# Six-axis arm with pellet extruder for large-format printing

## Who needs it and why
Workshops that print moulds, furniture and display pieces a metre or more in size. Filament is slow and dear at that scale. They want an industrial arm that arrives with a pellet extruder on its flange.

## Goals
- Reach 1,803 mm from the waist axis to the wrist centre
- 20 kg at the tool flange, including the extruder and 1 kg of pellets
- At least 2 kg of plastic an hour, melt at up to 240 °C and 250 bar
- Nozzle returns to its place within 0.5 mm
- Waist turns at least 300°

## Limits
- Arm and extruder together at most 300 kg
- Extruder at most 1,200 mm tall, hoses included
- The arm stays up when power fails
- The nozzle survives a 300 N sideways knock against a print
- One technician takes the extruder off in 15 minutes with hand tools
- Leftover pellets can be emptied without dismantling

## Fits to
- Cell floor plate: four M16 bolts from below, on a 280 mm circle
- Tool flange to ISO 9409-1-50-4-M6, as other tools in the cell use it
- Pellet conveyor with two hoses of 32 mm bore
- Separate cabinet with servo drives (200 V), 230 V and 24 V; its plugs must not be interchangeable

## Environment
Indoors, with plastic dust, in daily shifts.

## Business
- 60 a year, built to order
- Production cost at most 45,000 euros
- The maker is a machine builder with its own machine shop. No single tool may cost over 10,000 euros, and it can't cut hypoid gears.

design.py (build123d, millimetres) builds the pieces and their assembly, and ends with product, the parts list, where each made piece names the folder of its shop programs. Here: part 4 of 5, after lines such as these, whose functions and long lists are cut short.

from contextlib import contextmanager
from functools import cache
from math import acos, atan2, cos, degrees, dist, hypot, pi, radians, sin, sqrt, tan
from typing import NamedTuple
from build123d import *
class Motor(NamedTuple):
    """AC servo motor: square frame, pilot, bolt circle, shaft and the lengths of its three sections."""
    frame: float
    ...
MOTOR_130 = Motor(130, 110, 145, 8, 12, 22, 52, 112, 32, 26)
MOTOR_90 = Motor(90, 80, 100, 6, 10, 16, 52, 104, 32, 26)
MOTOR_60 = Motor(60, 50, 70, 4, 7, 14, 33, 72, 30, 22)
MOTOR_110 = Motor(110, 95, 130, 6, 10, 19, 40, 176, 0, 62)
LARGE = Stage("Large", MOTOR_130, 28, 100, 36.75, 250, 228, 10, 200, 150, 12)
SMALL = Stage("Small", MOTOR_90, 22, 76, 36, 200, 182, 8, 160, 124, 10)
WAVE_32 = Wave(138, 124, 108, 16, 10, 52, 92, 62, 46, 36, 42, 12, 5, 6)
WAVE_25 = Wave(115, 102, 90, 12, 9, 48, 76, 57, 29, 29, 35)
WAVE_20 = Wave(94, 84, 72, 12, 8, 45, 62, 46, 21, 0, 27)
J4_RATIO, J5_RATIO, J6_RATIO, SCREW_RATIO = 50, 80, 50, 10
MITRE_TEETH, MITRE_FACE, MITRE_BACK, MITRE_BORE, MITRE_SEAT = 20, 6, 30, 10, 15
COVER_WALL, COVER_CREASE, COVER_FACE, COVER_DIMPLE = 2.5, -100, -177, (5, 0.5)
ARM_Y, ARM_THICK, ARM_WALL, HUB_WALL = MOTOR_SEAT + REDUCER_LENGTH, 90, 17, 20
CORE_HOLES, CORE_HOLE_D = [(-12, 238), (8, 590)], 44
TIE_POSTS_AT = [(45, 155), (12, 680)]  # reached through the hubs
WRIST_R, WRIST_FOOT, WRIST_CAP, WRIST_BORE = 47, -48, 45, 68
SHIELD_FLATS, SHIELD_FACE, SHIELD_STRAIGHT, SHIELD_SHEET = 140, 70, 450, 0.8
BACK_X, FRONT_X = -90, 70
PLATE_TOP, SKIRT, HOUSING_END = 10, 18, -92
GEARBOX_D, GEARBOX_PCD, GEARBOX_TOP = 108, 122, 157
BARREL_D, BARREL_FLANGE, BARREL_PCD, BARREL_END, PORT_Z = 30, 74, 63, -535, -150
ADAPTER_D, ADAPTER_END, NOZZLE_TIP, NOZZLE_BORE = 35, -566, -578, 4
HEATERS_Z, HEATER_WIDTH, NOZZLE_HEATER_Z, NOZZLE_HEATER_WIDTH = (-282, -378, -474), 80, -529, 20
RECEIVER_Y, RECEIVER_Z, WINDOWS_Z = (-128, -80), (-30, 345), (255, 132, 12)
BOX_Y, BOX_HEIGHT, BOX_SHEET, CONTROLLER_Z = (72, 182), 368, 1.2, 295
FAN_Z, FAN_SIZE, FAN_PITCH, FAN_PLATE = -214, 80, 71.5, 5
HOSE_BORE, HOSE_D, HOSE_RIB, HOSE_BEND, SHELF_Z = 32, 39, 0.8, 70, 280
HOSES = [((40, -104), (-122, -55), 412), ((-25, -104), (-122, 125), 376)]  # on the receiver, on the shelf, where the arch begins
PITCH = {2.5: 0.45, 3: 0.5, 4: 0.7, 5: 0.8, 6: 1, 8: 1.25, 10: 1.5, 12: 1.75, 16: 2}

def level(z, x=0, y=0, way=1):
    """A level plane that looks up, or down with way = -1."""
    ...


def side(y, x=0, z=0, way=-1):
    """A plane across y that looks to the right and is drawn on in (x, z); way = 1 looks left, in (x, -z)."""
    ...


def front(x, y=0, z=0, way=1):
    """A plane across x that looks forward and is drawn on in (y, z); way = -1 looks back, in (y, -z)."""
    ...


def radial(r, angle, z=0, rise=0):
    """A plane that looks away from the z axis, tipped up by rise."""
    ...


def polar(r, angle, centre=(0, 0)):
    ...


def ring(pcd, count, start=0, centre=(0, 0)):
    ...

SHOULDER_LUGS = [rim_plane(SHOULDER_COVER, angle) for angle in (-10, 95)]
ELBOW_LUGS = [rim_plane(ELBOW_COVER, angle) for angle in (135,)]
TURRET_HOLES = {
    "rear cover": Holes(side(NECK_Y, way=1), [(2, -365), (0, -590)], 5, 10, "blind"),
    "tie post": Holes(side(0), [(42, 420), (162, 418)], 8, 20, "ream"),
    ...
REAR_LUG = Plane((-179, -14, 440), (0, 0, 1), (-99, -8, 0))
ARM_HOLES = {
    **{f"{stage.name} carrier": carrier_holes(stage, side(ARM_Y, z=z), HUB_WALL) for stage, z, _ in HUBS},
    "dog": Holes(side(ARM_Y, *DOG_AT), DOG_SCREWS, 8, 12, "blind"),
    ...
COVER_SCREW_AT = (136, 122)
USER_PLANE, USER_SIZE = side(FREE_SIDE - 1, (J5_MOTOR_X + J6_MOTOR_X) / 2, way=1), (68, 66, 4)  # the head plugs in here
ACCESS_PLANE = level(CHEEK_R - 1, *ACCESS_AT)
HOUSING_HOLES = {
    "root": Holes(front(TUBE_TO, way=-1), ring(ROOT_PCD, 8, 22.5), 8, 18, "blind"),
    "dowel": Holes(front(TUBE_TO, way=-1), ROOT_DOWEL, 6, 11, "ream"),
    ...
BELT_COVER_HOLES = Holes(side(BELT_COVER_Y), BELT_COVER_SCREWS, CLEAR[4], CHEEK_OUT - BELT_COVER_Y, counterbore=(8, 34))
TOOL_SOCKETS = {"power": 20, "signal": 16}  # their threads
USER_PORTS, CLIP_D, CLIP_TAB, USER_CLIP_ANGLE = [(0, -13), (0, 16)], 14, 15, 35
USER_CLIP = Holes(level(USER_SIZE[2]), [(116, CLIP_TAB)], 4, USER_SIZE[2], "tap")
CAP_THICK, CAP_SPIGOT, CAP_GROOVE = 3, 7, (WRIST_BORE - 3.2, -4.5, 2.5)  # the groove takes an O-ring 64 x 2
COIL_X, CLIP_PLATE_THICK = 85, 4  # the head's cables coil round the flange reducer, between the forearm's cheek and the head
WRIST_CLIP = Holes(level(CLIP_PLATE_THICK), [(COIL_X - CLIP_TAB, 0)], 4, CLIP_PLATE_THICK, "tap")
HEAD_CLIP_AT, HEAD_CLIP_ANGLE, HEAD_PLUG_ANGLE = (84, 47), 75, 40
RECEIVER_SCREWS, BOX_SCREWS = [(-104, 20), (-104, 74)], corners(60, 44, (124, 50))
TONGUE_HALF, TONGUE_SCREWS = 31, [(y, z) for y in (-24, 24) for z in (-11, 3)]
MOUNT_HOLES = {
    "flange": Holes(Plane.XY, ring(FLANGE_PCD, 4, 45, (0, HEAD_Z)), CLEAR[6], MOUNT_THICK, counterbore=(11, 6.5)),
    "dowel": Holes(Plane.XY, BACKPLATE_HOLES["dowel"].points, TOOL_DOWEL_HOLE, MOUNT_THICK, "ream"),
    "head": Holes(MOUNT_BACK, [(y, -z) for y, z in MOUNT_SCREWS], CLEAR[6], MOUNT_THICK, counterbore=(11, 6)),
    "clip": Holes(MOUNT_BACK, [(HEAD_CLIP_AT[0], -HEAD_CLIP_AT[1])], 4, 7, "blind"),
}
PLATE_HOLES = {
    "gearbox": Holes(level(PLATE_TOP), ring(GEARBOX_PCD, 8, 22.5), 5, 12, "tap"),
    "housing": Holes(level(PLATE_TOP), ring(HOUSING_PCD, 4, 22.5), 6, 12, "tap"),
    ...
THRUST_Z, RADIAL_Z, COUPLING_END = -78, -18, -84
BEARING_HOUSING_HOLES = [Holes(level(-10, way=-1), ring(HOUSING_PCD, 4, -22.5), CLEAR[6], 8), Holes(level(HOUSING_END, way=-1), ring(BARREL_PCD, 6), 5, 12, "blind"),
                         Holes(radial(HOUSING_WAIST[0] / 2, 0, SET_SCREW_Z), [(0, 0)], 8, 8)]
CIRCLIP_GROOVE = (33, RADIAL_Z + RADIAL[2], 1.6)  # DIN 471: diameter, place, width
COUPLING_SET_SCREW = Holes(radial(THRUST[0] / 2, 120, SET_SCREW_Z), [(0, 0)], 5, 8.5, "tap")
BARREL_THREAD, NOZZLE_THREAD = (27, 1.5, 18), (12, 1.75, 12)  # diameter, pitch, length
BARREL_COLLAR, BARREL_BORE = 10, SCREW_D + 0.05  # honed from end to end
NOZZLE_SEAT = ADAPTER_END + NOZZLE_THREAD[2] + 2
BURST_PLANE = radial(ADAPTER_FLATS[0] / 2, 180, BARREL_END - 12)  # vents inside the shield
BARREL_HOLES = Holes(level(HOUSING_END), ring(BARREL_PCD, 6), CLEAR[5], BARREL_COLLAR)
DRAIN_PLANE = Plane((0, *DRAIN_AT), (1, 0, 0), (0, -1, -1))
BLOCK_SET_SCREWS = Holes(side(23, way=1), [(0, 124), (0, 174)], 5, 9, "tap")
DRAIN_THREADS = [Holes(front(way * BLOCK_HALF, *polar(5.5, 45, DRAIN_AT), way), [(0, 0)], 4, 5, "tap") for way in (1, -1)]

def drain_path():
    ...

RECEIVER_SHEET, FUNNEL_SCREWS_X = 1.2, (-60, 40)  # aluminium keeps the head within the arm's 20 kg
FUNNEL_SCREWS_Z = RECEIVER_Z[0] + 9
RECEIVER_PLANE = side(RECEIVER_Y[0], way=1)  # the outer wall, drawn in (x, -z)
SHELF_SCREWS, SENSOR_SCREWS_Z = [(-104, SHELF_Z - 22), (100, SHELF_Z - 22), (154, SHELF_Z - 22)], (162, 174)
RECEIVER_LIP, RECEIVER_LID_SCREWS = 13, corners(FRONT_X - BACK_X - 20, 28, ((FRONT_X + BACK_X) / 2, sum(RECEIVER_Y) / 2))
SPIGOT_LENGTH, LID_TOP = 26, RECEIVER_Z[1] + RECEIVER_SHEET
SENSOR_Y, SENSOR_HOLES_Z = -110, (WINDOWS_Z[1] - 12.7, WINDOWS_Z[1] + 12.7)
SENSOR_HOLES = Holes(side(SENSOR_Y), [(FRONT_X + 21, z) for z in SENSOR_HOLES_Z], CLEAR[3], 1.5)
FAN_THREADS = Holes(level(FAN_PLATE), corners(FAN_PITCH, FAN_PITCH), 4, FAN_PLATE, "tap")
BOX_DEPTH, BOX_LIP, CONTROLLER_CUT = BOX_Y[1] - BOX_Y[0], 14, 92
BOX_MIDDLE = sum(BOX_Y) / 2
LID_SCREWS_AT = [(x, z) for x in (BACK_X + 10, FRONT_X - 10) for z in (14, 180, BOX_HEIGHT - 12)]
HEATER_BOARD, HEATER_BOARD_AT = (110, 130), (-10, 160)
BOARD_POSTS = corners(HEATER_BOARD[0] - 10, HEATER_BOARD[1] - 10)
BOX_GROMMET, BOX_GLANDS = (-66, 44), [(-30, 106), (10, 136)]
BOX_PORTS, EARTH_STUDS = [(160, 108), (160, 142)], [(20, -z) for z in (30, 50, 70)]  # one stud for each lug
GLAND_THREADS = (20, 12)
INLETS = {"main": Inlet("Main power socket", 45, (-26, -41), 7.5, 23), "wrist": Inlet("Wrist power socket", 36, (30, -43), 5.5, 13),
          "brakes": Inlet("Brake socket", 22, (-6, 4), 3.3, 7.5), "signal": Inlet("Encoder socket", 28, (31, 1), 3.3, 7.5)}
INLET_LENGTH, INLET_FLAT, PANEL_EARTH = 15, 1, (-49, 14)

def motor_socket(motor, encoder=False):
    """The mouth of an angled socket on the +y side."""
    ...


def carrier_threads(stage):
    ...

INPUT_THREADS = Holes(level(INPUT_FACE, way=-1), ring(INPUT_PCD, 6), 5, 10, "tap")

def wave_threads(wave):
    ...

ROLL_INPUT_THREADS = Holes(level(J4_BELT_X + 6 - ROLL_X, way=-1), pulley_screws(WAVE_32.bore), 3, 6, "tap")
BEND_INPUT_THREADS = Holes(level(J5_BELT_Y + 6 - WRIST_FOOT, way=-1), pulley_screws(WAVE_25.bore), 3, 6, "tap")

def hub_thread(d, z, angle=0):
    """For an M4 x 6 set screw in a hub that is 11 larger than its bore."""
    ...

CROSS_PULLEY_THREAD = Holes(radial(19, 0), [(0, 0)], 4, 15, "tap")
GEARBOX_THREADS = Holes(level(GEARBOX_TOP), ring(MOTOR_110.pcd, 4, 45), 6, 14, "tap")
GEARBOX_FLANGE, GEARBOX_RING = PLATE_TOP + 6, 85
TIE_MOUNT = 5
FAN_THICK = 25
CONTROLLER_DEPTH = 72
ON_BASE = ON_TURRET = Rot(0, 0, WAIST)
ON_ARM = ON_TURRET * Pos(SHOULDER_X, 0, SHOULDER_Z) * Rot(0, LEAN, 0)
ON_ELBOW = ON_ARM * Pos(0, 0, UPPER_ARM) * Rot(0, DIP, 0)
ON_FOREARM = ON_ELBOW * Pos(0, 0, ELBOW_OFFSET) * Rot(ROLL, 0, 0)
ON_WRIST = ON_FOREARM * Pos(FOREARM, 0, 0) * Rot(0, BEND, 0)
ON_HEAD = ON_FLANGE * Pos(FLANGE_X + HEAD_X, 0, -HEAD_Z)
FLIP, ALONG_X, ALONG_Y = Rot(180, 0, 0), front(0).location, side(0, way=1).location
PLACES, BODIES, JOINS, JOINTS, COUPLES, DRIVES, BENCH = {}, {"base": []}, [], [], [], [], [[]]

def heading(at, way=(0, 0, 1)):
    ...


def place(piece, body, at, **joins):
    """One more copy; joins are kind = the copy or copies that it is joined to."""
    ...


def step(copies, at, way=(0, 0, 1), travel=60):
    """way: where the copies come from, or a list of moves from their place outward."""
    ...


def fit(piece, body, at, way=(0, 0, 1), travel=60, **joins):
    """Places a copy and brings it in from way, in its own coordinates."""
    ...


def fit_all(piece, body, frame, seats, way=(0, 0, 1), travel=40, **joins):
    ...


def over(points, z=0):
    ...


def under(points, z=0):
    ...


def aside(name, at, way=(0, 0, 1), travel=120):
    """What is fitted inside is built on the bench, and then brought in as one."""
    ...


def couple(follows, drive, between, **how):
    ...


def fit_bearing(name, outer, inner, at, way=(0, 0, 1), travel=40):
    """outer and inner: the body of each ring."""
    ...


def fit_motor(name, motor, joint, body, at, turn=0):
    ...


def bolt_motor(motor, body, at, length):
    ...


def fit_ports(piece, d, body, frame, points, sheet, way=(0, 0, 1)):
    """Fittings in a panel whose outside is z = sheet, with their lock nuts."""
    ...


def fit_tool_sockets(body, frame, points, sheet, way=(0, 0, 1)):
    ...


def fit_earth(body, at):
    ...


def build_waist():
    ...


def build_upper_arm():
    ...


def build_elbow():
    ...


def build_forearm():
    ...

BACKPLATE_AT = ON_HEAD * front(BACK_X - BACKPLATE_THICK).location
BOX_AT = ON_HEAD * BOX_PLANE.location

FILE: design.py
FAN_AT = ON_HEAD * side(SHIELD_FLATS / 2, z=FAN_Z, way=1).location
SENSOR_AT = ON_HEAD * side(SENSOR_Y, SENSOR_HOLES.points[0][0], WINDOWS_Z[1]).location
CONTROLLER_AT = ON_HEAD * front(FRONT_X, BOX_MIDDLE, CONTROLLER_Z).location
USER_AT = ON_FOREARM * USER_PLANE.location
CLIP_PLATE_AT = ON_WRIST * side(WRIST_CAP + CAP_THICK, way=1).location
TIE_MOUNTS = [("Gearbox adapter-1", front(-52, 30, 135, -1)), ("Hose shelf-1", front(BACK_X, -60, SHELF_Z - 20)), ("Control box-1", front(BACK_X + BOX_SHEET, 112, 150)),
              ("Control box-1", front(BACK_X + BOX_SHEET, 130, 120)), ("Receiver wall-1", Plane((30, RECEIVER_Y[1], 79), (0, 0, 1), (0, 1, 0))),
              ("Front shield-1", side(SHIELD_FLATS / 2, z=-118, way=1))]  # wires run along y


def build_extruder():
    fit("Head plate", "head", ON_HEAD)
    fit_earth("head", ON_HEAD * PLATE_HOLES["earth"].seats()[0])
    fit("Backplate", "head", BACKPLATE_AT, (0, 0, -1))
    fit_all("Cap screw M6x20", "head", BACKPLATE_AT, under(TONGUE_SCREWS))
    housing = fit("Bearing housing", "head", ON_HEAD, (0, 0, -1))
    fit_all("Cap screw M6x18", "head", ON_HEAD, BEARING_HOUSING_HOLES[0].seats())
    with aside("feed screw", ON_HEAD, (0, 0, -1)):
        fit("Feed screw", "screw", ON_HEAD)
        fit("Shank key", "screw", ON_HEAD, (1, 0, 0))
        coupling = fit("Coupling", "screw", ON_HEAD)
        fit("Set screw M5x6", "screw", ON_HEAD * COUPLING_SET_SCREW.seats(7 - COUPLING_SET_SCREW.depth)[0], travel=15)
        step([place("Thrust bearing shaft washer", "screw", ON_HEAD * Pos(0, 0, THRUST_Z), press=coupling),
              place("Thrust bearing housing washer", "head", ON_HEAD * Pos(0, 0, THRUST_Z))], ON_HEAD, travel=90)
    rings = fit_bearing("Screw bearing", "head", "screw", ON_HEAD * Pos(0, 0, RADIAL_Z))
    JOINS.extend([[rings[0], housing, "press"], [rings[1], coupling, "press"]])
    fit("Circlip", "screw", ON_HEAD * Pos(0, 0, CIRCLIP_GROOVE[1]), snap=coupling)
    barrel = fit("Barrel", "head", ON_HEAD, (0, 0, -1), 460)
    fit_all("Cap screw M5x20", "head", ON_HEAD, under(BARREL_HOLES.points, HOUSING_END - BARREL_COLLAR))
    with aside("feed block", ON_HEAD, (0, 0, -1), 440):
        fit("Feed block", "head", ON_HEAD)
        pipe = fit("Drain pipe", "head", ON_HEAD, tuple(DRAIN_PLANE.z_dir))
        for holes in DRAIN_THREADS:
            fit_all("Button screw M4x6", "head", ON_HEAD, holes.seats())
        fit("Drain valve", "head", ON_HEAD * Pos(drain_path() @ 1), (0, 0, -1), crimp=pipe)  # press fitting
    fit_all("Set screw M5x6", "head", ON_HEAD, BLOCK_SET_SCREWS.seats(7 - BLOCK_SET_SCREWS.depth), travel=15)
    heaters = [fit("Band heater", "head", ON_HEAD * Pos(0, 0, z), (0, 0, -1), 300, clamp=barrel) for z in HEATERS_Z]
    fit("Insulation jacket", "head", ON_HEAD, (0, 0, -1), 300, tie=heaters)
    adapter = fit("Nozzle adapter", "head", ON_HEAD, (0, 0, -1))
    fit("Nozzle heater", "head", ON_HEAD * Pos(0, 0, NOZZLE_HEATER_Z), (0, 0, -1), clamp=adapter)
    fit("Burst plug", "head", ON_HEAD * BURST_PLANE.location, travel=20)
    fit("Nozzle", "head", ON_HEAD, (0, 0, -1))
    unit = [place("Gearbox housing", "head", ON_HEAD), place("Gearbox adapter", "head", ON_HEAD), place("Gearbox output", "screw", ON_HEAD), place("Gearbox input", "screw rotor", ON_HEAD * Rot(0, 0, -90))]
    step(unit, ON_HEAD)
    fit_all("Cap screw M5x16", "head", ON_HEAD, PLATE_HOLES["gearbox"].seats(GEARBOX_FLANGE - PLATE_TOP), travel=170)
    motor_at = ON_HEAD * Plane((0, 0, GEARBOX_TOP), (0, -1, 0), (0, 0, -1)).location
    fit_motor("Screw motor", MOTOR_110, "screw", "head", motor_at)
    bolt_motor(MOTOR_110, "head", motor_at, 20)
    couple("screw rotor", "screw", [unit[3], unit[2]], ratio=SCREW_RATIO, unit=True)


def build_head_casing():
    rear_wall = ON_HEAD * front(BACK_X).location
    with aside("receiver", ON_HEAD, [(0, 0, 7), (0, -80, 0)]):
        shell = fit("Receiver shell", "head", ON_HEAD * RECEIVER_PLANE.location)
        fit_all("Clinch nut M4", "head", rear_wall, over(RECEIVER_SCREWS + SHELF_SCREWS[:1], RECEIVER_SHEET), press=shell)
        face_at, sensor_screws = ON_HEAD * front(FRONT_X).location, [(-98, z) for z in SENSOR_SCREWS_Z]
        fit_all("Clinch nut M3", "head", face_at, under(sensor_screws, -RECEIVER_SHEET), [(0, 0, 10), (40, 0, 0)], press=shell)
        for way in (1, -1):
            seats = under([(x, y) for x, y in RECEIVER_LID_SCREWS if x * way < 0], RECEIVER_Z[1] - RECEIVER_SHEET)
            fit_all("Clinch nut M3", "head", ON_HEAD, seats, [(0, 0, 5), (30 * way, 0, 0), (0, 0, -30)], press=shell)
        fit("Receiver wall", "head", ON_HEAD * side(RECEIVER_Y[1]).location, (0, 0, -1), weld=shell)  # TIG
        with aside("receiver lid", ON_HEAD):
            lid = fit("Receiver lid", "head", ON_HEAD * Pos(0, 0, RECEIVER_Z[1]))
            spigots = fit_all("Hose spigot", "head", ON_HEAD, over([start for start, _, _ in HOSES], LID_TOP), weld=lid)
        fit_all("Cap screw M3x6", "head", ON_HEAD, over(RECEIVER_LID_SCREWS, LID_TOP))
        fit("Air strainer", "head", ON_HEAD * Pos(*HOSES[1][0], LID_TOP + SPIGOT_LENGTH), travel=120, glue=spigots[1])
        windows = over([(sum(RECEIVER_Y) / 2, z) for z in WINDOWS_Z])
        fit_all("Vent filter", "head", face_at, windows[:1], glue=shell)
        fit_all("Sight glass", "head", face_at, windows[1:], glue=shell)
        fit("Sensor bracket", "head", face_at)
        fit_all("Button screw M3x6", "head", face_at, over(sensor_screws, 1.5))
        fit("Level sensor", "head", SENSOR_AT)
        fit_all("Cap screw M3x16", "head", ON_HEAD, SENSOR_HOLES.seats(11))
        fit_all("Nut M3", "head", ON_HEAD, [seat * FLIP for seat in SENSOR_HOLES.seats(-SENSOR_HOLES.depth)], travel=15)
        fit("Funnel", "head", ON_HEAD, (0, 0, -1))
        fit_all("Tapping screw", "head", ON_HEAD * side(RECEIVER_Y[0]).location, over([(x, FUNNEL_SCREWS_Z) for x in FUNNEL_SCREWS_X]))
    fit_all("Cap screw M4x16", "head", BACKPLATE_AT, under(RECEIVER_SCREWS))
    with aside("control box", BOX_AT, travel=60):
        box = fit("Control box", "head", BOX_AT)
        fit_all("Clinch nut M4", "head", rear_wall, over(BOX_SCREWS + SHELF_SCREWS[1:], BOX_SHEET), [(0, 0, 30), (120, 0, 0)], press=box)
        for way in (1, -1):
            seats = under([(x, -z) for x, z in LID_SCREWS_AT if x * way < 0], BOX_DEPTH - BOX_SHEET)
            fit_all("Clinch nut M4", "head", BOX_AT, seats, [(0, 0, 5), (30 * way, 0, 0), (0, 0, -30)], press=box)
        fit_all("Clinch nut M4", "head", BOX_AT, under(EARTH_STUDS), press=box)
        for seat in over(EARTH_STUDS, BOX_SHEET):
            fit_earth("head", BOX_AT * seat)
        fit_tool_sockets("head", ON_HEAD * front(BACK_X + BOX_SHEET, way=-1).location, [(y, -z) for y, z in BOX_PORTS], BOX_SHEET, [(0, 0, 30), (60, 0, 0)])
        board_at = BOX_AT * Pos(HEATER_BOARD_AT[0], -HEATER_BOARD_AT[1])
        fit_all("Board standoff", "head", board_at, over(BOARD_POSTS), (0, 0, -1), press=box)
        fit("Heater board", "head", board_at * Pos(0, 0, 8), travel=120)
        fit_all("Button screw M3x6", "head", board_at, over(BOARD_POSTS, 9.6))
        fit("Grommet", "head", BOX_AT * Pos(BOX_GROMMET[0], -BOX_GROMMET[1]), (0, 0, -1), snap=box)
        for gland, d, (x, y) in zip(("Heater gland", "Fan gland"), GLAND_THREADS, BOX_GLANDS):
            fit_ports(gland, d, "head", ON_HEAD * level(BOX_SHEET, way=-1).location, [(x, -y)], BOX_SHEET, [(0, 0, 16), (0, 120, 0)])
        controller = fit("Temperature controller", "head", CONTROLLER_AT, travel=90)
        fit("Controller clip", "head", CONTROLLER_AT * Pos(0, 0, -BOX_SHEET), [(0, 0, -80), (130, 0, 0)], clamp=controller)
    fit_all("Cap screw M4x16", "head", BACKPLATE_AT, under(BOX_SCREWS))
    shelf_at = ON_HEAD * front(BACK_X, way=-1).location
    with aside("hose shelf", shelf_at, travel=30):
        shelf = fit("Hose shelf", "head", shelf_at)
        spigots = spigots + fit_all("Hose spigot", "head", ON_HEAD, over([end for _, end, _ in HOSES], SHELF_Z), weld=shelf)
        fit_all("Hose spigot", "head", ON_HEAD, under([end for _, end, _ in HOSES], SHELF_Z - 1.5), weld=shelf)  # for the conveyor's 32 hoses
    fit_all("Button screw M4x10", "head", rear_wall, under(SHELF_SCREWS, -1.5))
    for name, k in (("Air hose", 1), ("Pellet hose", 0)):
        start, end, _ = HOSES[k]
        hose_at = ON_HEAD * Pos(*start) * Rot(0, 0, degrees(atan2(end[1] - start[1], end[0] - start[0])))
        with aside(name, ON_HEAD, travel=40):
            copy = fit(name, "head", hose_at, press=spigots[k::2])
            fit_all("Hose clip", "head", hose_at, [Pos(0, 0, LID_TOP + 7) * Rot(0, 0, -90), Pos(dist(start, end), 0, SHELF_Z + 7)], (0, 0, -1), 25, clamp=copy)
    corner = (SHIELD_FLATS + SHIELD_FACE) / sqrt(8)
    half_at = lambda angle: ON_HEAD * radial(corner, angle).location * Rot(0, 180, 0)
    with aside("shield", ON_HEAD, (0, 0, -1), 600):
        ahead = fit("Front shield", "head", half_at(-45))
        fit("Rear shield", "head", half_at(135), (-1, 0, -0.4), weld=ahead)  # TIG, stitched
        fit("Fan plate", "head", FAN_AT, weld=ahead)
    for name in ("front", "rear", "feed side"):
        fit_all("Button screw M4x10", "head", ON_HEAD, PLATE_HOLES[name].seats(SHIELD_SHEET + 0.1))
    for ground, plane in TIE_MOUNTS:
        fit("Tie mount", "head", ON_HEAD * plane.location, [(0, 0, 24), (110, 0, 0)] if ground == box else (0, 0, 1), 15, glue=ground)
    fit("Fan", "head", FAN_AT * Pos(0, 0, FAN_PLATE))
    fit("Fan guard", "head", FAN_AT * Pos(0, 0, FAN_PLATE + FAN_THICK))
    fit_all("Button screw M4x30", "head", FAN_AT, FAN_THREADS.seats(FAN_THICK + 1))
    fit("Box lid", "head", BOX_AT * Pos(0, 0, BOX_DEPTH))
    for piece, lift in (("Earth lock washer", 0), ("Button screw M4x10", 0.5)):  # the teeth bite through the coat and earth the lid
        fit_all(piece, "head", BOX_AT, over([(x, -z) for x, z in LID_SCREWS_AT], BOX_DEPTH + BOX_SHEET + lift))


def mount_head():
    """The head is built and wired on the bench; four screws and two plugs join it to the arm."""
    fit("Flange adapter", "head", BACKPLATE_AT)
    fit_all("Cap screw M6x16", "head", BACKPLATE_AT, MOUNT_HOLES["flange"].seats())
    with aside("extruder", BACKPLATE_AT, travel=40):
        build_extruder()
        build_head_casing()
    seats = MOUNT_HOLES["head"].seats()
    for pair, way in ((seats[:2], 1), (seats[2:], -1)):
        fit_all("Cap screw M6x16", "head", BACKPLATE_AT, pair, [(0, 0, 24), (0, 150 * way, 0)])
    clips = {"forearm": USER_AT * USER_CLIP.seats()[0] * Rot(0, 0, USER_CLIP_ANGLE), "wrist": CLIP_PLATE_AT * WRIST_CLIP.seats()[0] * Rot(0, 0, 90),
             "head": BACKPLATE_AT * MOUNT_HOLES["clip"].seats()[0] * Rot(0, 0, 180 - HEAD_CLIP_ANGLE)}
    for body, at in clips.items():
        fit("Cable clip", body, at, travel=20)
        fit("Button screw M4x6", body, at * Pos(0, 0, 2), travel=20)


def close_covers():
    """After the harness is drawn in."""
    with aside("user plate", USER_AT, travel=30):
        fit("User plate", "forearm", USER_AT)
        fit_tool_sockets("forearm", USER_AT, USER_PORTS, USER_SIZE[2])
    fit_all("Button screw M4x10", "forearm", ON_FOREARM, HOUSING_HOLES["user plate"].seats(USER_SIZE[2]))
    fit("Access cover", "forearm", ON_FOREARM * ACCESS_PLANE.location, travel=20)
    fit_all("Button screw M4x10", "forearm", ON_FOREARM, HOUSING_HOLES["access"].seats(2), travel=20)
    fit("Belt cover", "forearm", ON_FOREARM, (0, -1, 0))
    fit_all("Cap screw M4x16", "forearm", ON_FOREARM, BELT_COVER_HOLES.seats(), travel=60)
    for lid, stage in (("Shoulder lid", LARGE), ("Elbow lid", SMALL)):
        holes = ARM_HOLES[f"{stage.name} lid"]
        fit(lid, "upper arm", ON_ARM * holes.plane.location)
        fit_all("Button screw M5x10", "upper arm", ON_ARM, holes.seats(2))
    fit_all("Core plug", "upper arm", ON_ARM * side(ARM_Y).location, over(CORE_HOLES), press="Upper arm-1")
    fit("Elbow cover", "elbow", ON_ELBOW, (0, -1, 0), 190)
    for plane in (*ELBOW_LUGS, side(COVER_FACE, *COVER_SCREW_AT)):
        fit("Button screw M5x12", "elbow", ON_ELBOW * plane.location, travel=20)
    fit("Rear cover", "turret", ON_TURRET, (0, 1, 0), 130)
    fit_all("Button screw M5x12", "turret", ON_TURRET, TURRET_HOLES["rear cover"].seats(3), travel=20)
    fit("Shoulder cover", "turret", ON_TURRET, (0, -1, 0), 190)
    for plane in SHOULDER_LUGS:
        fit("Button screw M5x12", "turret", ON_TURRET * plane.location, travel=20)
    fit("Cover tapping screw", "turret", ON_TURRET * REAR_LUG.location, travel=20)


def build():
    build_waist()
    build_upper_arm()
    build_elbow()
    build_forearm()
    close_covers()
    mount_head()

# The cabinet is left out: it holds the seven servo drives, the brake outputs and the stop circuit that cuts them.
#   200 V, three phases from each drive: J1 and J2 12 A, J3 6.5 A (main power socket); J4 to J6 2.6 A, screw 4.2 A (wrist power socket)
#   24 V from each axis' brake output: J1 and J2 0.9 A, J3 0.6 A, J4 to J6 0.3 A (brake socket)
#   5 V 0.15 A and a data pair from each drive to its encoder, screened (encoder socket); 3.6 V from the battery board to J1 to J6
#   230 V 4.4 A, fused at 6 A behind the cabinet's contactor (wrist power socket): heater board, four relays, three barrel heaters of 1.3 A, nozzle heater 0.45 A
#   24 V 0.4 A (brake socket): heater board, temperature controller, fan and level sensor; LEVEL and ALARM return to the cabinet's inputs
# What goes to the head ends at two sockets on the forearm; two plugged cables carry it outside the wrist, in a bow past J5 and a coil round J6.
class Feed(NamedTuple):
    motor: Motor
    piece: str
    number: int
    socket: str
    gauge: int
    amps: float
    brake_amps: float


FEEDS = {"J1": Feed(MOTOR_130, "Large motor", 1, "main", 14, 12, 0.9), "J2": Feed(MOTOR_130, "Large motor", 2, "main", 14, 12, 0.9),
         "J3": Feed(MOTOR_90, "Small motor", 1, "main", 18, 6.5, 0.6), "J4": Feed(MOTOR_60, "Wrist motor", 1, "wrist", 22, 2.6, 0.3),
         "J5": Feed(MOTOR_60, "Wrist motor", 2, "wrist", 22, 2.6, 0.3), "J6": Feed(MOTOR_60, "Wrist motor", 3, "wrist", 22, 2.6, 0.3),
         "E": Feed(MOTOR_110, "Screw motor", 1, "wrist", 20, 4.2, 0)}
ARM_WIRED_AFTER, HEAD_WIRED_AFTER = "Flange belt-1", "Button screw M4x30-1"  # the last steps before the covers go on
SOCKET_CUPS = sorted(((i + j / 2, j * sqrt(3) / 2) for i in range(-5, 6) for j in range(-5, 6)), key=lambda cup: round(hypot(*cup), 1))
# Pin by pin through the tool sockets: net, colour, amps
TOOL_POWER = [("E_U", "red", 4.2), ("E_V", "white", 4.2), ("E_W", "black", 4.2), ("PE", "green-yellow", 0), ("L", "brown", 4.4), ("N", "blue", 4.4)]
TOOL_SIGNAL = [("E_5V", "red", 0.15), ("E_0V", "black", 0.15), ("E_DATA+", "blue", 0.02), ("E_DATA-", "violet", 0.02),
               ("+24V", "brown", 0.4), ("GND", "grey", 0.4), ("LEVEL", "white", 0.01), ("ALARM", "yellow", 0.01)]
TOOL_PLUGS = {"power": "M17 7", "signal": "M12 8"}


def spot(frame, *point):
    return list((frame * Pos(*point)).position)


def end(copy, by, frame, at, out, row=(1, 0, 0), **more):
    return {"on": copy, "by": by, "at": spot(frame, *at), "out": heading(frame, out), "row": heading(frame, row), **more}


def earth_lug(number, out):
    return end(f"Earth screw-{number}", "ring M4", PLACES["Earth screw"][number - 1], (0, 0, 0), out, (0, 0, 1))


def hold(frame, at, along, **how):
    return {"at": spot(frame, *at), "along": heading(frame, along), **how}


def on_mount(number, across):
    return hold(PLACES["Tie mount"][number - 1], (0, 0, TIE_MOUNT + across / 2 + 0.3), (0, 1, 0), tie=f"Tie mount-{number}")


def led(frame, *points):
    return [spot(frame, *point) for point in points]


def braided(*via):
    return {"via": list(via), "cover": "braid"}


def sleeved(runs):
    return [{"via": run, "cover": "sleeve"} if isinstance(run, list) and run[1] > 100 and run[-1].endswith(("_power", "_encoder")) else run for run in runs]


def motor_ends(axis):
    feed, ends = FEEDS[axis], {}
    plugs = ("M17 7", "M12 8") if feed.motor.frame > 60 else ("Mini-Fit 2x3", "Micro-Fit 2x3")
    for name, part, plug in zip((f"{axis}_power", f"{axis}_encoder"), ("stator", "encoder"), plugs):
        mouth = PLACES[f"{feed.piece} {part}"][feed.number - 1] * motor_socket(feed.motor, part == "encoder")[0].location
        ends[name] = end(f"{feed.piece} {part}-{feed.number}", plug, mouth, (0, 0, 0), (0, 0, 1), keyed=f"coded for {axis}")
    return ends


def tool_socket_backs(where):
    """The contacts of the pair on the forearm or on the head; each joint is sleeved."""
    ends = {}
    for name, pins in (("power", TOOL_POWER), ("signal", TOOL_SIGNAL)):
        at, = PLACES[f"{where} {name} socket"]
        cups = {str(pin): spot(at, *cup, -11) for pin, cup in enumerate(ring(TOOL_SOCKETS[name] - 8, len(pins)), 1)}
        ends[f"tool_{name}"] = end(f"{where} {name} socket-1", "solder", at, (0, 0, -11), (0, 0, -1), pins=cups)
    return ends


def data_pair(axis, start, pins, to):
    return {"kind": "2x0.08 screened twisted pair, torsion robot cable", "d": 1.8, "from": start, "to": to,
            "cores": [[f"{axis}_DATA+", pins[0], "3", "blue", 0.02], [f"{axis}_DATA-", pins[1], "4", "violet", 0.02]]}


def arm_harness():
    ends = {name: end(f"{inlet.piece}-1", "solder", PLACES[inlet.piece][0], (0, 0, -INLET_LENGTH), (0, 0, -1), pins={}, amps=inlet.amps) for name, inlet in INLETS.items()}
    ends |= {"battery": {"board": "Battery board-1", "ref": "J1"}, "base_earth": earth_lug(1, (0.8, 0.6, 0)), "arm_earth": earth_lug(2, (0, -1, 0)), **tool_socket_backs("Forearm")}
    wires, cables = [], []

    def cup(socket):
        """The next free contact of a base socket."""
        pins, inlet = ends[socket]["pins"], INLETS[socket]
        pins[str(len(pins) + 1)] = spot(PLACES[inlet.piece][0], *(inlet.pitch * v for v in SOCKET_CUPS[len(pins)]), -INLET_LENGTH)
        return str(len(pins))

    def wire(net, socket, to, size, amps):
        wires.append([net, f"{socket}.{cup(socket)}", to, size, amps])

    for k, (axis, feed) in enumerate(FEEDS.items()):
        power, encoder = (f"{axis}_power", f"{axis}_encoder") if feed.motor.brake else ("tool_power", "tool_signal")
        for pin, (phase, colour) in enumerate(zip("UVW", ("red", "white", "black")), 1):
            wire(f"{axis}_{phase}", feed.socket, f"{power}.{pin}", f"AWG{feed.gauge} PTFE 600 V {colour}", feed.amps)
        if feed.motor.brake:
            ends |= motor_ends(axis)
            wire("PE", feed.socket, f"{power}.4", f"AWG{feed.gauge} PTFE 600 V green-yellow", 0)
            for n, (brake, cell, colour) in enumerate((("BRAKE+", "VBAT", "orange"), ("BRAKE-", "GND", "grey"))):
                wire(f"{axis}_{brake}", "brakes", f"{power}.{5 + n}", f"AWG24 PTFE 600 V {colour}", feed.brake_amps)
                wires.append([cell, f"battery.{2 * k + n + 1}", f"{encoder}.{5 + n}", f"AWG26 PTFE {colour}", 0.001])
        for pin, (net, colour) in enumerate((("5V", "red"), ("0V", "black")), 1):
            wire(f"{axis}_{net}", "signal", f"{encoder}.{pin}", f"AWG26 PTFE {colour}", 0.15)
        cables.append(data_pair(axis, "signal", (cup("signal"), cup("signal")), encoder))
    for pin, (net, colour, amps) in enumerate(TOOL_POWER[3:], 4):
        wire(net, "wrist", f"tool_power.{pin}", f"AWG18 PTFE 600 V {colour}", amps)
    for pin, (net, colour, amps) in enumerate(TOOL_SIGNAL[4:], 5):
        wire(net, "brakes", f"tool_signal.{pin}", f"AWG24 PTFE 600 V {colour}", amps)
    for lug_end, gauge in (("base_earth", 14), ("arm_earth", 18)):
        wire("PE", "main", f"{lug_end}.1", f"AWG{gauge} PTFE 600 V green-yellow", 0)

    holds = {
        "base": hold(ON_BASE, (-72, 13, 122), (1, 0, 0), tie="Tie post-1"),
        "waist": hold(ON_TURRET, (49, -30, 409), (1, 0, 0.6), tie="Tie post-2"),
        "waist_motor": hold(ON_TURRET, (42, -88, 412), (1, 0, 0), tie="Tie post-2"),
        "shoulder": hold(ON_TURRET, (170, -70, 409.5), (1, 0, 1), tie="Tie post-3"),
        "arm_foot": hold(ON_ARM, (TIE_POSTS_AT[0][0] - 11, 162, TIE_POSTS_AT[0][1]), (0, 0, 1), tie="Short tie post-1"),
        "arm_head": hold(ON_ARM, (TIE_POSTS_AT[1][0] - 11, 162, TIE_POSTS_AT[1][1]), (0, 0, 1), tie="Short tie post-2"),
        "elbow": hold(ON_ELBOW, (109, -55, 24), (0.6, 0, 1), tie="Tie post-4"),
        "roll_motor": hold(ON_ELBOW, (80, -14, 180), (0, 0, 1)),
        "forearm": hold(ON_FOREARM, (568, -20, 40), (1, 0, 0), tie="Tie post-5"),
        "wrist_motors": hold(ON_FOREARM, (622, -15, 45), (1, 0, 0)),
    }
    runs = [
        # these loops let the connector plate come out far enough to change the cell
        *(braided(name, 230, *led(ON_BASE, (-140, y, z), (-120, y, 60), (-102, y / 3, 100)), "base")
          for name, y, z in (("main", -50, 110), ("wrist", 25, 110), ("brakes", -5, 85), ("signal", 60, 85), ("battery", -25, 45))),
        ["base_earth", 230, *led(ON_BASE, (-170, -26, 108), (-140, -26, 96), (-125, -35, 40), (-102, -12, 90)), "base"],
        braided("base", 362, *led(ON_BASE, (-22, 6, 145), (-4, 0, 200), (-4, 0, 300), (0, 0, 340), (12, -18, 380)), "waist"),
        braided("waist", 125, *led(ON_TURRET, (76, -40, 422), (88, -62, 420), (72, -85, 413)), "waist_motor"),
        ["waist_motor", 100, "J1_power"], ["waist_motor", 160, *led(ON_TURRET, (0, -96, 422), (-24, -92, 460), (-36, -80, 490)), "J1_encoder"],
        braided("waist", 140, *led(ON_TURRET, (110, -48, 404)), "shoulder"),
        ["shoulder", 115, *led(ON_TURRET, (176, -86, 436), (150, -92, 450)), "J2_power"],
        ["shoulder", 180, *led(ON_TURRET, (186, -95, 432), (170, -138, 446), (130, -156, 448)), "J2_encoder"],
        braided("shoulder", 515, *led(ON_TURRET, (192, -82, 460), (168, -68, 512), (150, -10, 525), (150, 110, 525)), *led(ON_ARM, (4, 156, 20), (20, 164, 80)), "arm_foot"),
        braided("arm_foot", 531, "arm_head"), ["arm_foot", 225, *led(ON_ARM, (33, 162, 178), (20, 162, 190), (8, 162, 172), (40, 168, 105), (64, 168, 72), (62, 148, 42)), "arm_earth"],
        braided("arm_head", 432, *led(ON_ARM, (0, 164, 735), (0, 152, 778)), *led(ON_ELBOW, (0, 110, 0), (0, 0, 0), (20, -42, -10), (70, -56, -8)), "elbow"),
        ["elbow", 185, *led(ON_ELBOW, (112, -72, 90), (100, -82, 134), (76, -84, 143)), "J3_power"],
        ["elbow", 220, *led(ON_ELBOW, (124, -80, 70), (110, -130, 122), (80, -147, 140)), "J3_encoder"],
        ["elbow", 175, *led(ON_ELBOW, (110, -36, 90)), "roll_motor"],
        ["roll_motor", 140, *led(ON_ELBOW, (90, -22, 220), (106, -52, 228)), "J4_power"], ["roll_motor", 130, *led(ON_ELBOW, (70, -22, 216), (53, -50, 220)), "J4_encoder"],
        braided("elbow", 590, *led(ON_ELBOW, (112, -30, 80), (116, -6, 130), (160, 0, 150)), *led(ON_FOREARM, (300, 0, 0), (450, 0, 0)), "forearm"),
        ["forearm", 65, "J6_power"], ["forearm", 63, "J6_encoder"], ["forearm", 68, "wrist_motors"], ["wrist_motors", 75, "J5_power"], ["wrist_motors", 75, "J5_encoder"],
        ["wrist_motors", 120, *led(ON_FOREARM, (648, -10, 48), (668, 10, 44), (652, 16, 24)), "tool_power"],
        ["wrist_motors", 150, *led(ON_FOREARM, (648, -22, 36), (650, -30, 10), (650, 0, -16)), "tool_signal"],
    ]
    return {"name": "Arm", "after": ARM_WIRED_AFTER, "ends": ends, "holds": holds, "runs": sleeved(runs), "wires": wires, "cables": cables}


def tool_cables():
    clips = {name: hold(at, (0, -CLIP_TAB, CLIP_D / 2 + 2.5), (1, 0, 0), by=f"Cable clip-{k + 1}") for k, (name, at) in enumerate(zip(("forearm", "wrist", "head"), PLACES["Cable clip"]))}
    ends, runs = {}, []
    for clip, aim, lengths in (("forearm", -15, (135, 135)), ("head", 180 - HEAD_PLUG_ANGLE, (85, 115))):  # angled plugs, turned toward the clips
        for (name, plug), length in zip(TOOL_PLUGS.items(), lengths):
            socket = f"{clip.title()} {name} socket"
            at = PLACES[socket][0] * Rot(0, 0, aim)
            ends[f"{clip}_{name}"] = end(f"{socket}-1", plug, at, (0, 0, 14), (0, 0, 1), (0, 1, 0), exit=heading(at, (1, 0, 0)))
            runs.append([f"{clip}_{name}", length, clip])
    runs.append(braided("forearm", 480, *led(ON_FOREARM, (820, 82, -38), (855, 160, -55), (915, 185, -20), (945, 120, 34), (914, 68, 70)), "wrist"))
    coil = [(COIL_X, *polar(r, 30 * k)) for k, r in enumerate((70, 100, 145, 188, 212, 206, 180, 142, 112), 1)]  # J6 winds it from a quarter turn to one and three quarters
    runs.append(braided("wrist", 860, *led(ON_WRIST, *coil), "head"))
    kinds = (("power", "6x0.75 torsion robot cable, 600 V", 7.6, TOOL_POWER), ("signal", "8x0.14 screened twisted pairs, torsion robot cable", 5.6, TOOL_SIGNAL))
    cables = [{"kind": kind, "d": d, "from": f"forearm_{name}", "to": f"head_{name}", "cores": [[net, str(pin), str(pin), colour, amps] for pin, (net, colour, amps) in enumerate(pins, 1)]}
              for name, kind, d, pins in kinds]
    return {"name": "Tool cables", "ends": ends, "holds": clips, "runs": runs, "cables": cables}


def head_harness():
    ends = {**tool_socket_backs("Head"), **motor_ends("E"), "mains": {"board": "Heater board-1", "ref": "J5"}, "control": {"board": "Heater board-1", "ref": "J7"},
            "frame_earth": earth_lug(3, (0, 1, 0)), **{f"stud{k + 1}": earth_lug(4 + k, (-1, 0, 0)) for k in range(len(EARTH_STUDS))}}
    power = zip(TOOL_POWER, ("E_power.1", "E_power.2", "E_power.3", "stud3.1", "mains.2", "mains.1"), (20, 20, 20, 18, 18, 18))
    wires = [[net, f"tool_power.{pin}", to, f"AWG{gauge} PTFE 600 V {colour}", amps] for pin, ((net, colour, amps), to, gauge) in enumerate(power, 1)]
    wires += [["PE", f"stud{k}.1", to, "AWG18 PTFE 600 V green-yellow", 0] for k, to in ((1, "frame_earth.1"), (2, "E_power.4"))]
    wires += [[net, f"tool_signal.{pin}", f"E_encoder.{pin}", f"AWG26 PTFE {colour}", amps] for pin, (net, colour, amps) in enumerate(TOOL_SIGNAL[:2], 1)]
    wires += [[net, f"tool_signal.{pin + 4}", f"control.{pin}", f"AWG24 PTFE 600 V {colour}", amps] for pin, (net, colour, amps) in enumerate(TOOL_SIGNAL[4:], 1)]
    holds = {"inlet": hold(ON_HEAD, (-46, 148, 84), (0, -0.5, -1)), "box": hold(ON_HEAD, (BOX_GROMMET[0], BOX_Y[0] + 14, BOX_GROMMET[1]), (0, 1, 0)),
             "frame": hold(ON_HEAD, (-68, 44, 44), (0, 1, 0)), "gearbox": on_mount(1, 6), "shelf": on_mount(2, 6), "box_wall": on_mount(3, 3)}
    runs = [
        ["tool_power", 45, "inlet"], ["tool_signal", 85, *led(ON_HEAD, (-48, 158, 128)), "inlet"], braided("inlet", 85, "box"),
        ["box", 85, *led(ON_HEAD, (-62, 106, 62), (-55, 92, 90)), "mains"],
        *(["box", 102, *led(ON_HEAD, (-48, 104, 46), (-20, 84, -z)), f"stud{k + 1}"] for k, (_, z) in enumerate(EARTH_STUDS)),
        ["inlet", 135, *led(ON_HEAD, (-54, 130, 66), (-72, 114, 84)), "box_wall"], ["box_wall", 95, *led(ON_HEAD, (-66, 114, 200)), "control"],
        braided("box", 43, "frame"), ["frame", 60, "frame_earth"],
        braided("frame", 115, *led(ON_HEAD, (-70, 20, 58), (-70, 28, 96)), "gearbox"), braided("gearbox", 170, *led(ON_HEAD, (-72, -14, 195)), "shelf"),
        ["shelf", 80, *led(ON_HEAD, (-74, -72, 298)), "E_power"], ["shelf", 140, *led(ON_HEAD, (-74, -70, 310), (-56, -66, 354)), "E_encoder"],
    ]
    for name in ("E_power", "E_encoder"):  # these go on after their wires have passed the grommet
        ends[name]["fitted_in_place"] = True
    return {"name": "Head", "after": HEAD_WIRED_AFTER, "ends": ends, "holds": holds, "runs": sleeved(runs), "wires": wires, "cables": [data_pair("E", "tool_signal", "34", "E_encoder")]}


def on_board(*references, **more):
    return {ref: {"board": "Heater board-1", "ref": ref, **more} for ref in references}


def controller_terminals(y):
    return end("Temperature controller-1", "ferrule", CONTROLLER_AT, (y, -25, -CONTROLLER_DEPTH), (0, 0, -1), pitch=5)


def heater_harness():
    ends = {"inputs": controller_terminals(20), **on_board("J1", "J2", "J3", "J4")}
    holds = {"gland": hold(ON_HEAD, (*BOX_GLANDS[0], -10), (0, 0, 1), by="Heater gland-1"), "fan_out": hold(ON_HEAD, (-14, 100, 60), (0.3, 0, 1))}
    runs = [{"via": ["zone1", 287, *led(ON_HEAD, (-24, 48, -150), (-22, 52, -75), (-24, 72, -52), (-29, 98, -50)), "gland"], "cover": "sleeve"},
            ["gland", 75, "fan_out"], {"via": ["fan_out", 265, *led(ON_HEAD, (-10, 135, 130), (-44, 147, 230), (-34, 147, 264)), "inputs"], "cover": "spiral"}]
    wires = []
    zones = [*((f"Band heater-{k + 1}", z, 1.3) for k, z in enumerate(HEATERS_Z)), ("Nozzle heater-1", NOZZLE_HEATER_Z, 0.45)]
    for n, ((heater, z, amps), length) in enumerate(zip(zones, (55, 50, 55, 70)), 1):
        ends[f"heater{n}"] = end(heater, "lead", ON_HEAD, (0, 34, z + 2), (0, 1, 0))
        holds[f"zone{n}"] = hold(ON_HEAD, (-6, 54, z + 34), (0, 0, 1))
        runs += [[f"heater{n}", 48, f"zone{n}"], ["fan_out", length, f"J{n}"]] + [{"via": [f"zone{n}", zones[n - 2][1] - z + 7, f"zone{n - 1}"], "cover": "sleeve"}] * (n > 1)
        wires += [[f"H{n}", f"J{n}.1", f"heater{n}.1", "AWG20 PTFE 600 V brown", amps], ["N", f"J{n}.2", f"heater{n}.2", "AWG20 PTFE 600 V blue", amps],
                  [f"TC{n}+", f"inputs.{2 * n - 1}", f"heater{n}.3", "AWG24 PTFE green", 0], [f"TC{n}-", f"inputs.{2 * n}", f"heater{n}.4", "AWG24 PTFE white", 0]]
    return {"name": "Heaters", "after": HEAD_WIRED_AFTER, "ends": ends, "holds": holds, "runs": runs, "wires": wires}


def controller_harness():
    nets = (*((f"OUT{n}", "violet", 0.02) for n in range(1, 5)), ("GND", "black", 0.2), ("+24VF", "red", 0.2), ("ALARM", "yellow", 0.02))
    return {"name": "Controller", "after": HEAD_WIRED_AFTER, "ends": {"outputs": controller_terminals(-20), **on_board("J6")},
            "runs": [["J6", 140, *led(ON_HEAD, (-10, 118, 206), (-40, 114, 244), (-30, 107, 266)), "outputs"]],
            "wires": [[net, f"J6.{pin}", f"outputs.{pin}", f"AWG22 {colour}", amps] for pin, (net, colour, amps) in enumerate(nets, 1)]}


def fan_lead():
    return {"name": "Fan lead", "after": HEAD_WIRED_AFTER,
            "ends": {"fan": end("Fan-1", "lead", ON_HEAD, (0, SHIELD_FLATS / 2 + 16, FAN_Z + FAN_SIZE / 2), (0, 0, 1)), **on_board("J8", fitted_in_place=True)},
            "holds": {"gland": hold(ON_HEAD, (*BOX_GLANDS[1], -10), (0, 0, 1), by="Fan gland-1"), "shield": on_mount(6, 3.6)},
            "runs": [["fan", 62, "shield", 132, "gland"], ["gland", 260, *led(ON_HEAD, (12, 134, 160), (5, 118, 206)), "J8"]],
            "cables": [{"kind": "2x0.25 cable", "d": 3.6, "from": "J8", "to": "fan", "cores": [["+24VF", "1", "1", "red", 0.1], ["GND", "2", "2", "black", 0.1]]}]}


def sensor_lead():
    cores = [["+24VF", "1", "1", "brown", 0.02], ["GND", "2", "2", "blue", 0.02], ["LEVEL", "3", "3", "black", 0.01]]
    return {"name": "Sensor lead", "after": HEAD_WIRED_AFTER, "ends": {"sensor": end("Level sensor-1", "lead", SENSOR_AT, (-8, -16, 5.5), (0, -1, 0)), **on_board("J9")},
            "holds": {"receiver": on_mount(5, 3), "backplate": hold(ON_HEAD, (BACK_X + 2.5, -60, 79), (0, 1, 0), tie="Backplate-1"), "box_wall": on_mount(4, 3)},
            "runs": [["sensor", 115, *led(ON_HEAD, (83, -104, 88), (74, -76, 79)), "receiver", 135, *led(ON_HEAD, (-30, -72, 79), (-72, -77, 79)), "backplate"],
                     ["backplate", 270, *led(ON_HEAD, (-78, 0, 66), (-64, 50, 50), (-64, 74, 48), (-66, 126, 64)), "box_wall", 180, *led(ON_HEAD, (-50, 136, 175), (14, 118, 208)), "J9"]],
            "cables": [{"kind": "3x0.14 cable", "d": 3, "from": "J9", "to": "sensor", "cores": cores}]}


# ================================================================ parts list
YELLOW, YELLOW_PLASTIC, GREY, BLACK = "#f7c20a paint", "#f9c914 plastic", "#bdb8ad paint", "#1c1a1a paint"
CAST_ALLOY, BAR_ALLOY, SHEET_ALLOY, STAINLESS = "aluminium A356", "aluminium 6061-T6", "aluminium 5052-H32", "stainless steel 304"
GEAR_STEEL = "alloy steel 42CrMo4"
LARGE_SERVO = "AC servo motor, frame 130, 200 V 2.5 kW, 12 N m, up to 4500 rpm, with shaft oil seal, 24 V spring brake of 20 N m and absolute encoder"
SMALL_SERVO = "AC servo motor, frame 90, 200 V 1.2 kW, 4.8 N m, up to 4500 rpm, with shaft oil seal, 24 V spring brake of 8 N m and absolute encoder"
WRIST_SERVO = "AC servo motor, frame 60, 200 V 400 W, 1.27 N m, up to 6000 rpm, with 24 V spring brake of 2 N m and absolute encoder"
SCREW_SERVO = "AC servo motor, frame 110, 200 V 800 W, 4 N m at 2000 rpm, with encoder"
LARGE_REDUCER = "hollow cycloidal reducer 250, 36.75 to 1, 1176 N m, with angular contact main bearings and output seal"
SMALL_REDUCER = "hollow cycloidal reducer 200, 36 to 1, 490 N m, with angular contact main bearings and output seal"
ROLL_REDUCER = "strain wave reducer, sealed hollow unit 32, 50 to 1, 76 N m, bore 36, with crossed roller bearing for 580 N m"
BEND_REDUCER = "strain wave reducer, sealed hollow unit 25, 80 to 1, 63 N m, bore 29, with crossed roller bearing"
FLANGE_REDUCER = "strain wave reducer, sealed unit 20 with input shaft, 50 to 1, 25 N m, with crossed roller bearing"
SCREW_GEARBOX = "planetary gearbox 110, one stage, 10 to 1, 50 N m"
SCREW_STANDARDS = {"Cap screw": ("ISO4762", "blackened steel"), "Button screw": ("ISO7380", "stainless steel")}


def made(folder, material, finish, **more):
    return {"folder": folder, "material": material, "finish": finish, **more}


def bought(name, finish, grams, material="steel", **more):
    return {"bought": name, "finish": finish, "grams": grams, "material": material, **more}


def thread(male, d, pitch, z0, z1):
    return {"male": male, "d": d, "pitch": pitch, "from": [0, 0, z0], "to": [0, 0, z1]}


def inlet_thread(name):
    return [thread(True, INLETS[name].d, 1.5, 0, -INLET_LENGTH)]


def screws():
    kinds = [(name, *name.rsplit(" ", 1)) for name in PLACES if name.startswith(tuple(SCREW_STANDARDS))]
    return {name: {"bought": f"{SCREW_STANDARDS[kind][0]} {size}", "finish": SCREW_STANDARDS[kind][1]} for name, kind, size in kinds}


PIECES = {
    "Base": made("base", "cast iron", YELLOW),
    "Waist stop": made("waist_stop", "steel C45", "blackened steel"),
    "Connector plate": made("connector_plate", "steel DC01", YELLOW),
    "Battery board": made("battery_board", "FR4", "green plastic"),
    "Turret": made("turret", "cast iron", YELLOW),
    "Shoulder cover": made("shoulder_cover", "ABS", YELLOW_PLASTIC),
    "Rear cover": made("rear_cover", "ASA", YELLOW_PLASTIC),
    "Cable tube": made("cable_tube", "steel C45", "steel"),
    "Large centre gear": made("large_centre_gear", GEAR_STEEL, "steel"),
    "Small centre gear": made("small_centre_gear", GEAR_STEEL, "steel"),
    "Large pinion": made("large_pinion", GEAR_STEEL, "steel"),
    "Small pinion": made("small_pinion", GEAR_STEEL, "steel"),
    "Upper arm": made("upper_arm", CAST_ALLOY, YELLOW),
    "Shoulder lid": made("shoulder_lid", "steel DC01", YELLOW),
    "Elbow lid": made("elbow_lid", "steel DC01", YELLOW),
    "Stop dog": made("stop_dog", "mild steel S235", "#8c3a26 paint"),
    "Elbow housing": made("elbow_housing", CAST_ALLOY, YELLOW),
    "Gearbox lid": made("gearbox_lid", BAR_ALLOY, YELLOW),
    "Seal retainer": made("seal_retainer", "steel DC01", YELLOW),
    "Elbow cover": made("elbow_cover", "ABS", YELLOW_PLASTIC),
    "Cover bracket": made("cover_bracket", "steel DC01", "zinc steel"),
    "Service plate": made("service_plate", "steel DC01", "black paint"),
    "Roll spindle": made("roll_spindle", "steel C45", "steel"),
    "Guide tube": made("guide_tube", "acetal (POM)", "white plastic"),
    "Forearm tube": made("forearm_tube", BAR_ALLOY, YELLOW),
    "Wrist housing": made("wrist_housing", CAST_ALLOY, YELLOW),
    "Belt cover": made("belt_cover", CAST_ALLOY, YELLOW),
    "Access cover": made("access_cover", "steel DC01", YELLOW),
    "Motor plate": made("motor_plate", "mild steel S235", "zinc steel"),
    "User plate": made("user_plate", "mild steel S235", YELLOW),
    "Wrist body": made("wrist_body", BAR_ALLOY, YELLOW),
    "Wrist cap": made("wrist_cap", BAR_ALLOY, YELLOW),
    "Clip plate": made("clip_plate", "mild steel S235", "zinc steel"),
    "Shaft sleeve": made("shaft_sleeve", "steel C45", "steel"),
    "Cross shaft": made("cross_shaft", "steel C45", "steel"),
    "Tool flange": made("tool_flange", "steel C45", "blackened steel"),
    "Flange adapter": made("flange_adapter", BAR_ALLOY, "aluminium"),
    "Backplate": made("backplate", BAR_ALLOY, "aluminium"),
    "Head plate": made("head_plate", BAR_ALLOY, "aluminium"),
    "Bearing housing": made("bearing_housing", BAR_ALLOY, "aluminium"),
    "Coupling": made("coupling", GEAR_STEEL, "steel"),
    "Feed screw": made("feed_screw", GEAR_STEEL, "chrome"),
    "Barrel": made("barrel", "nitriding steel 31CrMoV9", "steel", threads=[thread(True, *BARREL_THREAD[:2], BARREL_END, BARREL_END + 14)]),
    "Nozzle adapter": made("nozzle_adapter", GEAR_STEEL, "steel", threads=[thread(False, *BARREL_THREAD[:2], BARREL_END + 16, BARREL_END + 3), thread(False, *NOZZLE_THREAD[:2], ADAPTER_END, NOZZLE_SEAT)]),
    "Nozzle": made("nozzle", "brass C360", "brass", threads=[thread(True, *NOZZLE_THREAD[:2], ADAPTER_END + 3, ADAPTER_END + NOZZLE_THREAD[2])]),
    "Feed block": made("feed_block", BAR_ALLOY, "aluminium"),
    "Drain pipe": made("drain_pipe", STAINLESS, "stainless steel"),
    "Funnel": made("funnel", "PA12", "#b9bab2 paint"),
    "Receiver shell": made("receiver_shell", SHEET_ALLOY, "aluminium"),
    "Receiver wall": made("receiver_wall", SHEET_ALLOY, "aluminium"),
    "Receiver lid": made("receiver_lid", SHEET_ALLOY, "aluminium"),
    "Hose spigot": made("hose_spigot", BAR_ALLOY, "aluminium"),
    "Hose shelf": made("hose_shelf", SHEET_ALLOY, "aluminium"),
    "Sensor bracket": made("sensor_bracket", STAINLESS, "stainless steel"),
    "Front shield": made("front_shield", STAINLESS, "stainless steel"),
    "Rear shield": made("rear_shield", STAINLESS, "stainless steel"),
    "Fan plate": made("fan_plate", STAINLESS, "stainless steel"),
    "Control box": made("control_box", SHEET_ALLOY, GREY),
    "Box lid": made("box_lid", SHEET_ALLOY, GREY),
    "Heater board": made("heater_board", "FR4", "green plastic"),
    "Large motor stator": bought(LARGE_SERVO, BLACK, 5800),
    "Large motor rotor": bought(LARGE_SERVO, "steel", 2300),
    "Large motor brake": bought(LARGE_SERVO, "dark grey paint", 1500),
    "Large motor encoder": bought(LARGE_SERVO, "#c0281e plastic", 300, "aluminium"),
    "Small motor stator": bought(SMALL_SERVO, BLACK, 2700),
    "Small motor rotor": bought(SMALL_SERVO, "steel", 1000),
    "Small motor brake": bought(SMALL_SERVO, "dark grey paint", 650),
    "Small motor encoder": bought(SMALL_SERVO, "#c0281e plastic", 180, "aluminium"),
    "Wrist motor stator": bought(WRIST_SERVO, BLACK, 850),
    "Wrist motor rotor": bought(WRIST_SERVO, "steel", 380),
    "Wrist motor brake": bought(WRIST_SERVO, "dark grey paint", 330),
    "Wrist motor encoder": bought(WRIST_SERVO, "#c0281e plastic", 90, "aluminium"),
    "Screw motor stator": bought(SCREW_SERVO, BLACK, 2900),
    "Screw motor rotor": bought(SCREW_SERVO, "steel", 1150),
    "Screw motor encoder": bought(SCREW_SERVO, BLACK, 250, "aluminium"),
    "Large reducer case": bought(LARGE_REDUCER, BLACK, 7400),
    "Large reducer carrier": bought(LARGE_REDUCER, "blackened steel", 11200, threads=carrier_threads(LARGE).threads()),
    "Large reducer input": bought(LARGE_REDUCER, "steel", 900, threads=INPUT_THREADS.threads()),
    "Small reducer case": bought(SMALL_REDUCER, BLACK, 4500),
    "Small reducer carrier": bought(SMALL_REDUCER, "blackened steel", 6400, threads=carrier_threads(SMALL).threads()),
    "Small reducer input": bought(SMALL_REDUCER, "steel", 900, threads=INPUT_THREADS.threads()),
    "Roll reducer housing": bought(ROLL_REDUCER, "blackened steel", 2450),
    "Roll reducer output": bought(ROLL_REDUCER, "steel", 750, threads=wave_threads(WAVE_32).threads()),
    "Roll wave generator": bought(ROLL_REDUCER, "steel", 240, threads=ROLL_INPUT_THREADS.threads()),
    "Bend reducer housing": bought(BEND_REDUCER, "blackened steel", 1430),
    "Bend reducer output": bought(BEND_REDUCER, "steel", 420, threads=wave_threads(WAVE_25).threads()),
    "Bend wave generator": bought(BEND_REDUCER, "steel", 200, threads=BEND_INPUT_THREADS.threads()),
    "Flange reducer housing": bought(FLANGE_REDUCER, "blackened steel", 900),
    "Flange reducer output": bought(FLANGE_REDUCER, "steel", 280, threads=wave_threads(WAVE_20).threads()),
    "Flange wave generator": bought(FLANGE_REDUCER, "steel", 130),
    "Mitre gear": bought("mitre gear, module 1.5, 20 teeth, hardened and ground, bore 10", "steel", 50, threads=hub_thread(MITRE_BORE, MITRE_BACK - 4.5).threads()),
    "Roll input pulley": bought("timing pulley HTD 3M, 80 teeth, 9 mm belt, bore 36, six holes", "aluminium", 110, "aluminium"),
    "Roll motor pulley": bought("timing pulley HTD 3M, 44 teeth, 9 mm belt, bore 14", "aluminium", 45, "aluminium", threads=hub_thread(14, 10, 120).threads()),
    "Bend input pulley": bought("timing pulley HTD 3M, 60 teeth, 9 mm belt, bore 29, six holes", "aluminium", 60, "aluminium"),
    "Bend motor pulley": bought("timing pulley HTD 3M, 60 teeth, 9 mm belt, bore 14", "aluminium", 85, "aluminium", threads=hub_thread(14, 10, 120).threads()),
    "Flange motor pulley": bought("timing pulley HTD 3M, 40 teeth, 9 mm belt, bore 14", "aluminium", 38, "aluminium", threads=hub_thread(14, 10, 120).threads()),
    "Cross shaft pulley": bought("timing pulley HTD 3M with spacer hub 12.5 x 8, 40 teeth, 9 mm belt, bore 10", "aluminium", 39, "aluminium", threads=CROSS_PULLEY_THREAD.threads()),
    "Roll belt": bought("timing belt HTD 3M, 9 wide, endless, 369 long", "black rubber", 8, "rubber"),
    "Bend belt": bought("timing belt HTD 3M, 9 wide, endless, 501 long", "black rubber", 10, "rubber"),
    "Flange belt": bought("timing belt HTD 3M, 9 wide, endless, 597 long", "black rubber", 12, "rubber"),
    "Cross shaft bearing outer ring": bought("ball bearing 61800 2RS C3, 10 x 19 x 5", "steel", 3.5, "bearing steel"),
    "Cross shaft bearing inner ring": bought("ball bearing 61800 2RS C3, 10 x 19 x 5", "steel", 2, "bearing steel"),
    "Screw bearing outer ring": bought("ball bearing 61807 2RS C3, 35 x 47 x 7", "steel", 18, "bearing steel"),
    "Screw bearing inner ring": bought("ball bearing 61807 2RS C3, 35 x 47 x 7", "steel", 11, "bearing steel"),
    "Thrust bearing shaft washer": bought("single-direction axial ball bearing 35 x 52 x 12, 20 kN", "steel", 52, "bearing steel"),
    "Thrust bearing housing washer": bought("single-direction axial ball bearing 35 x 52 x 12, 20 kN", "steel", 28, "bearing steel"),
    "Tube seal": bought("rotary shaft seal 50 x 72 x 8, type A, nbr", "black rubber", 37, "rubber"),
    "Cross shaft seal": bought("rotary shaft seal 12 x 22 x 5, type A, fkm", "black rubber", 3, "rubber"),
    "Cap O-ring": bought("O-ring 64 x 2, nbr", "black rubber", 0.8, "rubber"),
    "Gearbox housing": bought(SCREW_GEARBOX, "#dccb9c paint", 1750, "aluminium"),
    "Gearbox adapter": bought(SCREW_GEARBOX, BLACK, 850, "aluminium", threads=GEARBOX_THREADS.threads()),
    "Gearbox output": bought(SCREW_GEARBOX, "steel", 900),
    "Gearbox input": bought(SCREW_GEARBOX, "steel", 300),
    "Shank key": bought("parallel key DIN6885 A 6 x 6 x 32", "steel", 9),
    "Circlip": bought("shaft circlip DIN 471 35 x 1.5", "blackened steel", 4, "spring steel", flexible=True),
    "Band heater": bought("mica band heater 30 x 80, 230 V 300 W, with clamp, type K thermocouple and thermal fuse", "stainless steel", 115, "stainless steel"),
    "Nozzle heater": bought("mica band heater 35 x 20, 230 V 100 W, with clamp, type K thermocouple and thermal fuse", "stainless steel", 40, "stainless steel"),
    "Burst plug": bought("extruder burst plug M8, rupture disc for 300 bar", "stainless steel", 7, "stainless steel", threads=[thread(True, 8, PITCH[8], 0, -7)]),
    "Insulation jacket": bought("glass-fibre insulation jacket with tie straps, 10 thick, 550 C", "white fabric", 60, "fabric"),
    "Drain valve": bought("stainless butterfly drain valve DN40 with press end", "stainless steel", 260, "stainless steel"),
    "Sight glass": bought("sight glass 38 for a 30 hole", "#f2f2f0 plastic", 6, "glass"),
    "Vent filter": bought("vent filter plug 38 for a 30 hole", "#383838 plastic", 5, "PA6"),
    "Air strainer": bought("slotted stainless strainer 29 x 110, slots 1.5", "stainless steel", 36, "stainless steel"),
    "Level sensor": bought("photoelectric sensor 24 V PNP, 20 mA, with lead", "black plastic", 20, "PBT"),
    "Pellet hose": bought("ribbed antistatic PU conveying hose, bore 32, 450 long", "#f1ebe6 plastic", 110, "TPU"),
    "Air hose": bought("ribbed antistatic PU conveying hose, bore 32, 400 long", "#f1ebe6 plastic", 100, "TPU"),
    "Hose clip": bought("worm drive hose clip DIN 3017, 25 to 40", "stainless steel", 16, "stainless steel"),
    "Fan": bought("fan 80 x 80 x 25, 24 V 2 W", "black plastic", 80, "PBT"),
    "Fan guard": bought("wire fan guard 80", "chrome", 18),
    "Temperature controller": bought("panel temperature controller 96 x 96, four zones, 24 V 5 W, 12 V outputs for SSR, alarm contact", "#33322f plastic", 280, "PC"),
    "Controller clip": bought("ratchet mounting clip for a 96 x 96 panel instrument", "black plastic", 14, "PA6"),
    "Main power socket": bought("keyed circular bulkhead socket with shrouded pins, shell 28, 14 contacts of 23 A, 500 V", "aluminium", 130, "aluminium", threads=inlet_thread("main")),
    "Wrist power socket": bought("keyed circular bulkhead socket with shrouded pins, shell 22, 19 contacts of 13 A, 500 V", "aluminium", 85, "aluminium", threads=inlet_thread("wrist")),
    "Brake socket": bought("keyed circular bulkhead socket with shrouded pins, shell 14, 19 contacts of 7.5 A", "aluminium", 30, "aluminium", threads=inlet_thread("brakes")),
    "Encoder socket": bought("keyed circular bulkhead socket with shrouded pins, shell 18, 32 contacts of 7.5 A", "aluminium", 50, "aluminium", threads=inlet_thread("signal")),
    "Forearm power socket": bought("keyed M17 panel socket, female, 6 + PE, 630 V 14 A, thread M20", "steel", 25, "zinc", threads=[thread(True, 20, 1.5, 0, -11)]),
    "Head power socket": bought("keyed M17 panel socket, male, 6 + PE, 630 V 14 A, thread M20", "steel", 25, "zinc", threads=[thread(True, 20, 1.5, 0, -11)]),
    "Forearm signal socket": bought("M12 panel socket, female, 8 poles, A-coded, thread M16", "steel", 16, "zinc", threads=[thread(True, 16, 1.5, 0, -11)]),
    "Head signal socket": bought("M12 panel socket, male, 8 poles, A-coded, thread M16", "steel", 16, "zinc", threads=[thread(True, 16, 1.5, 0, -11)]),
    "User socket": bought("blanking plug M20 for a user socket", "#7a2a22 plastic", 10, "PA6", threads=[thread(True, 20, 1.5, 0, -11)]),
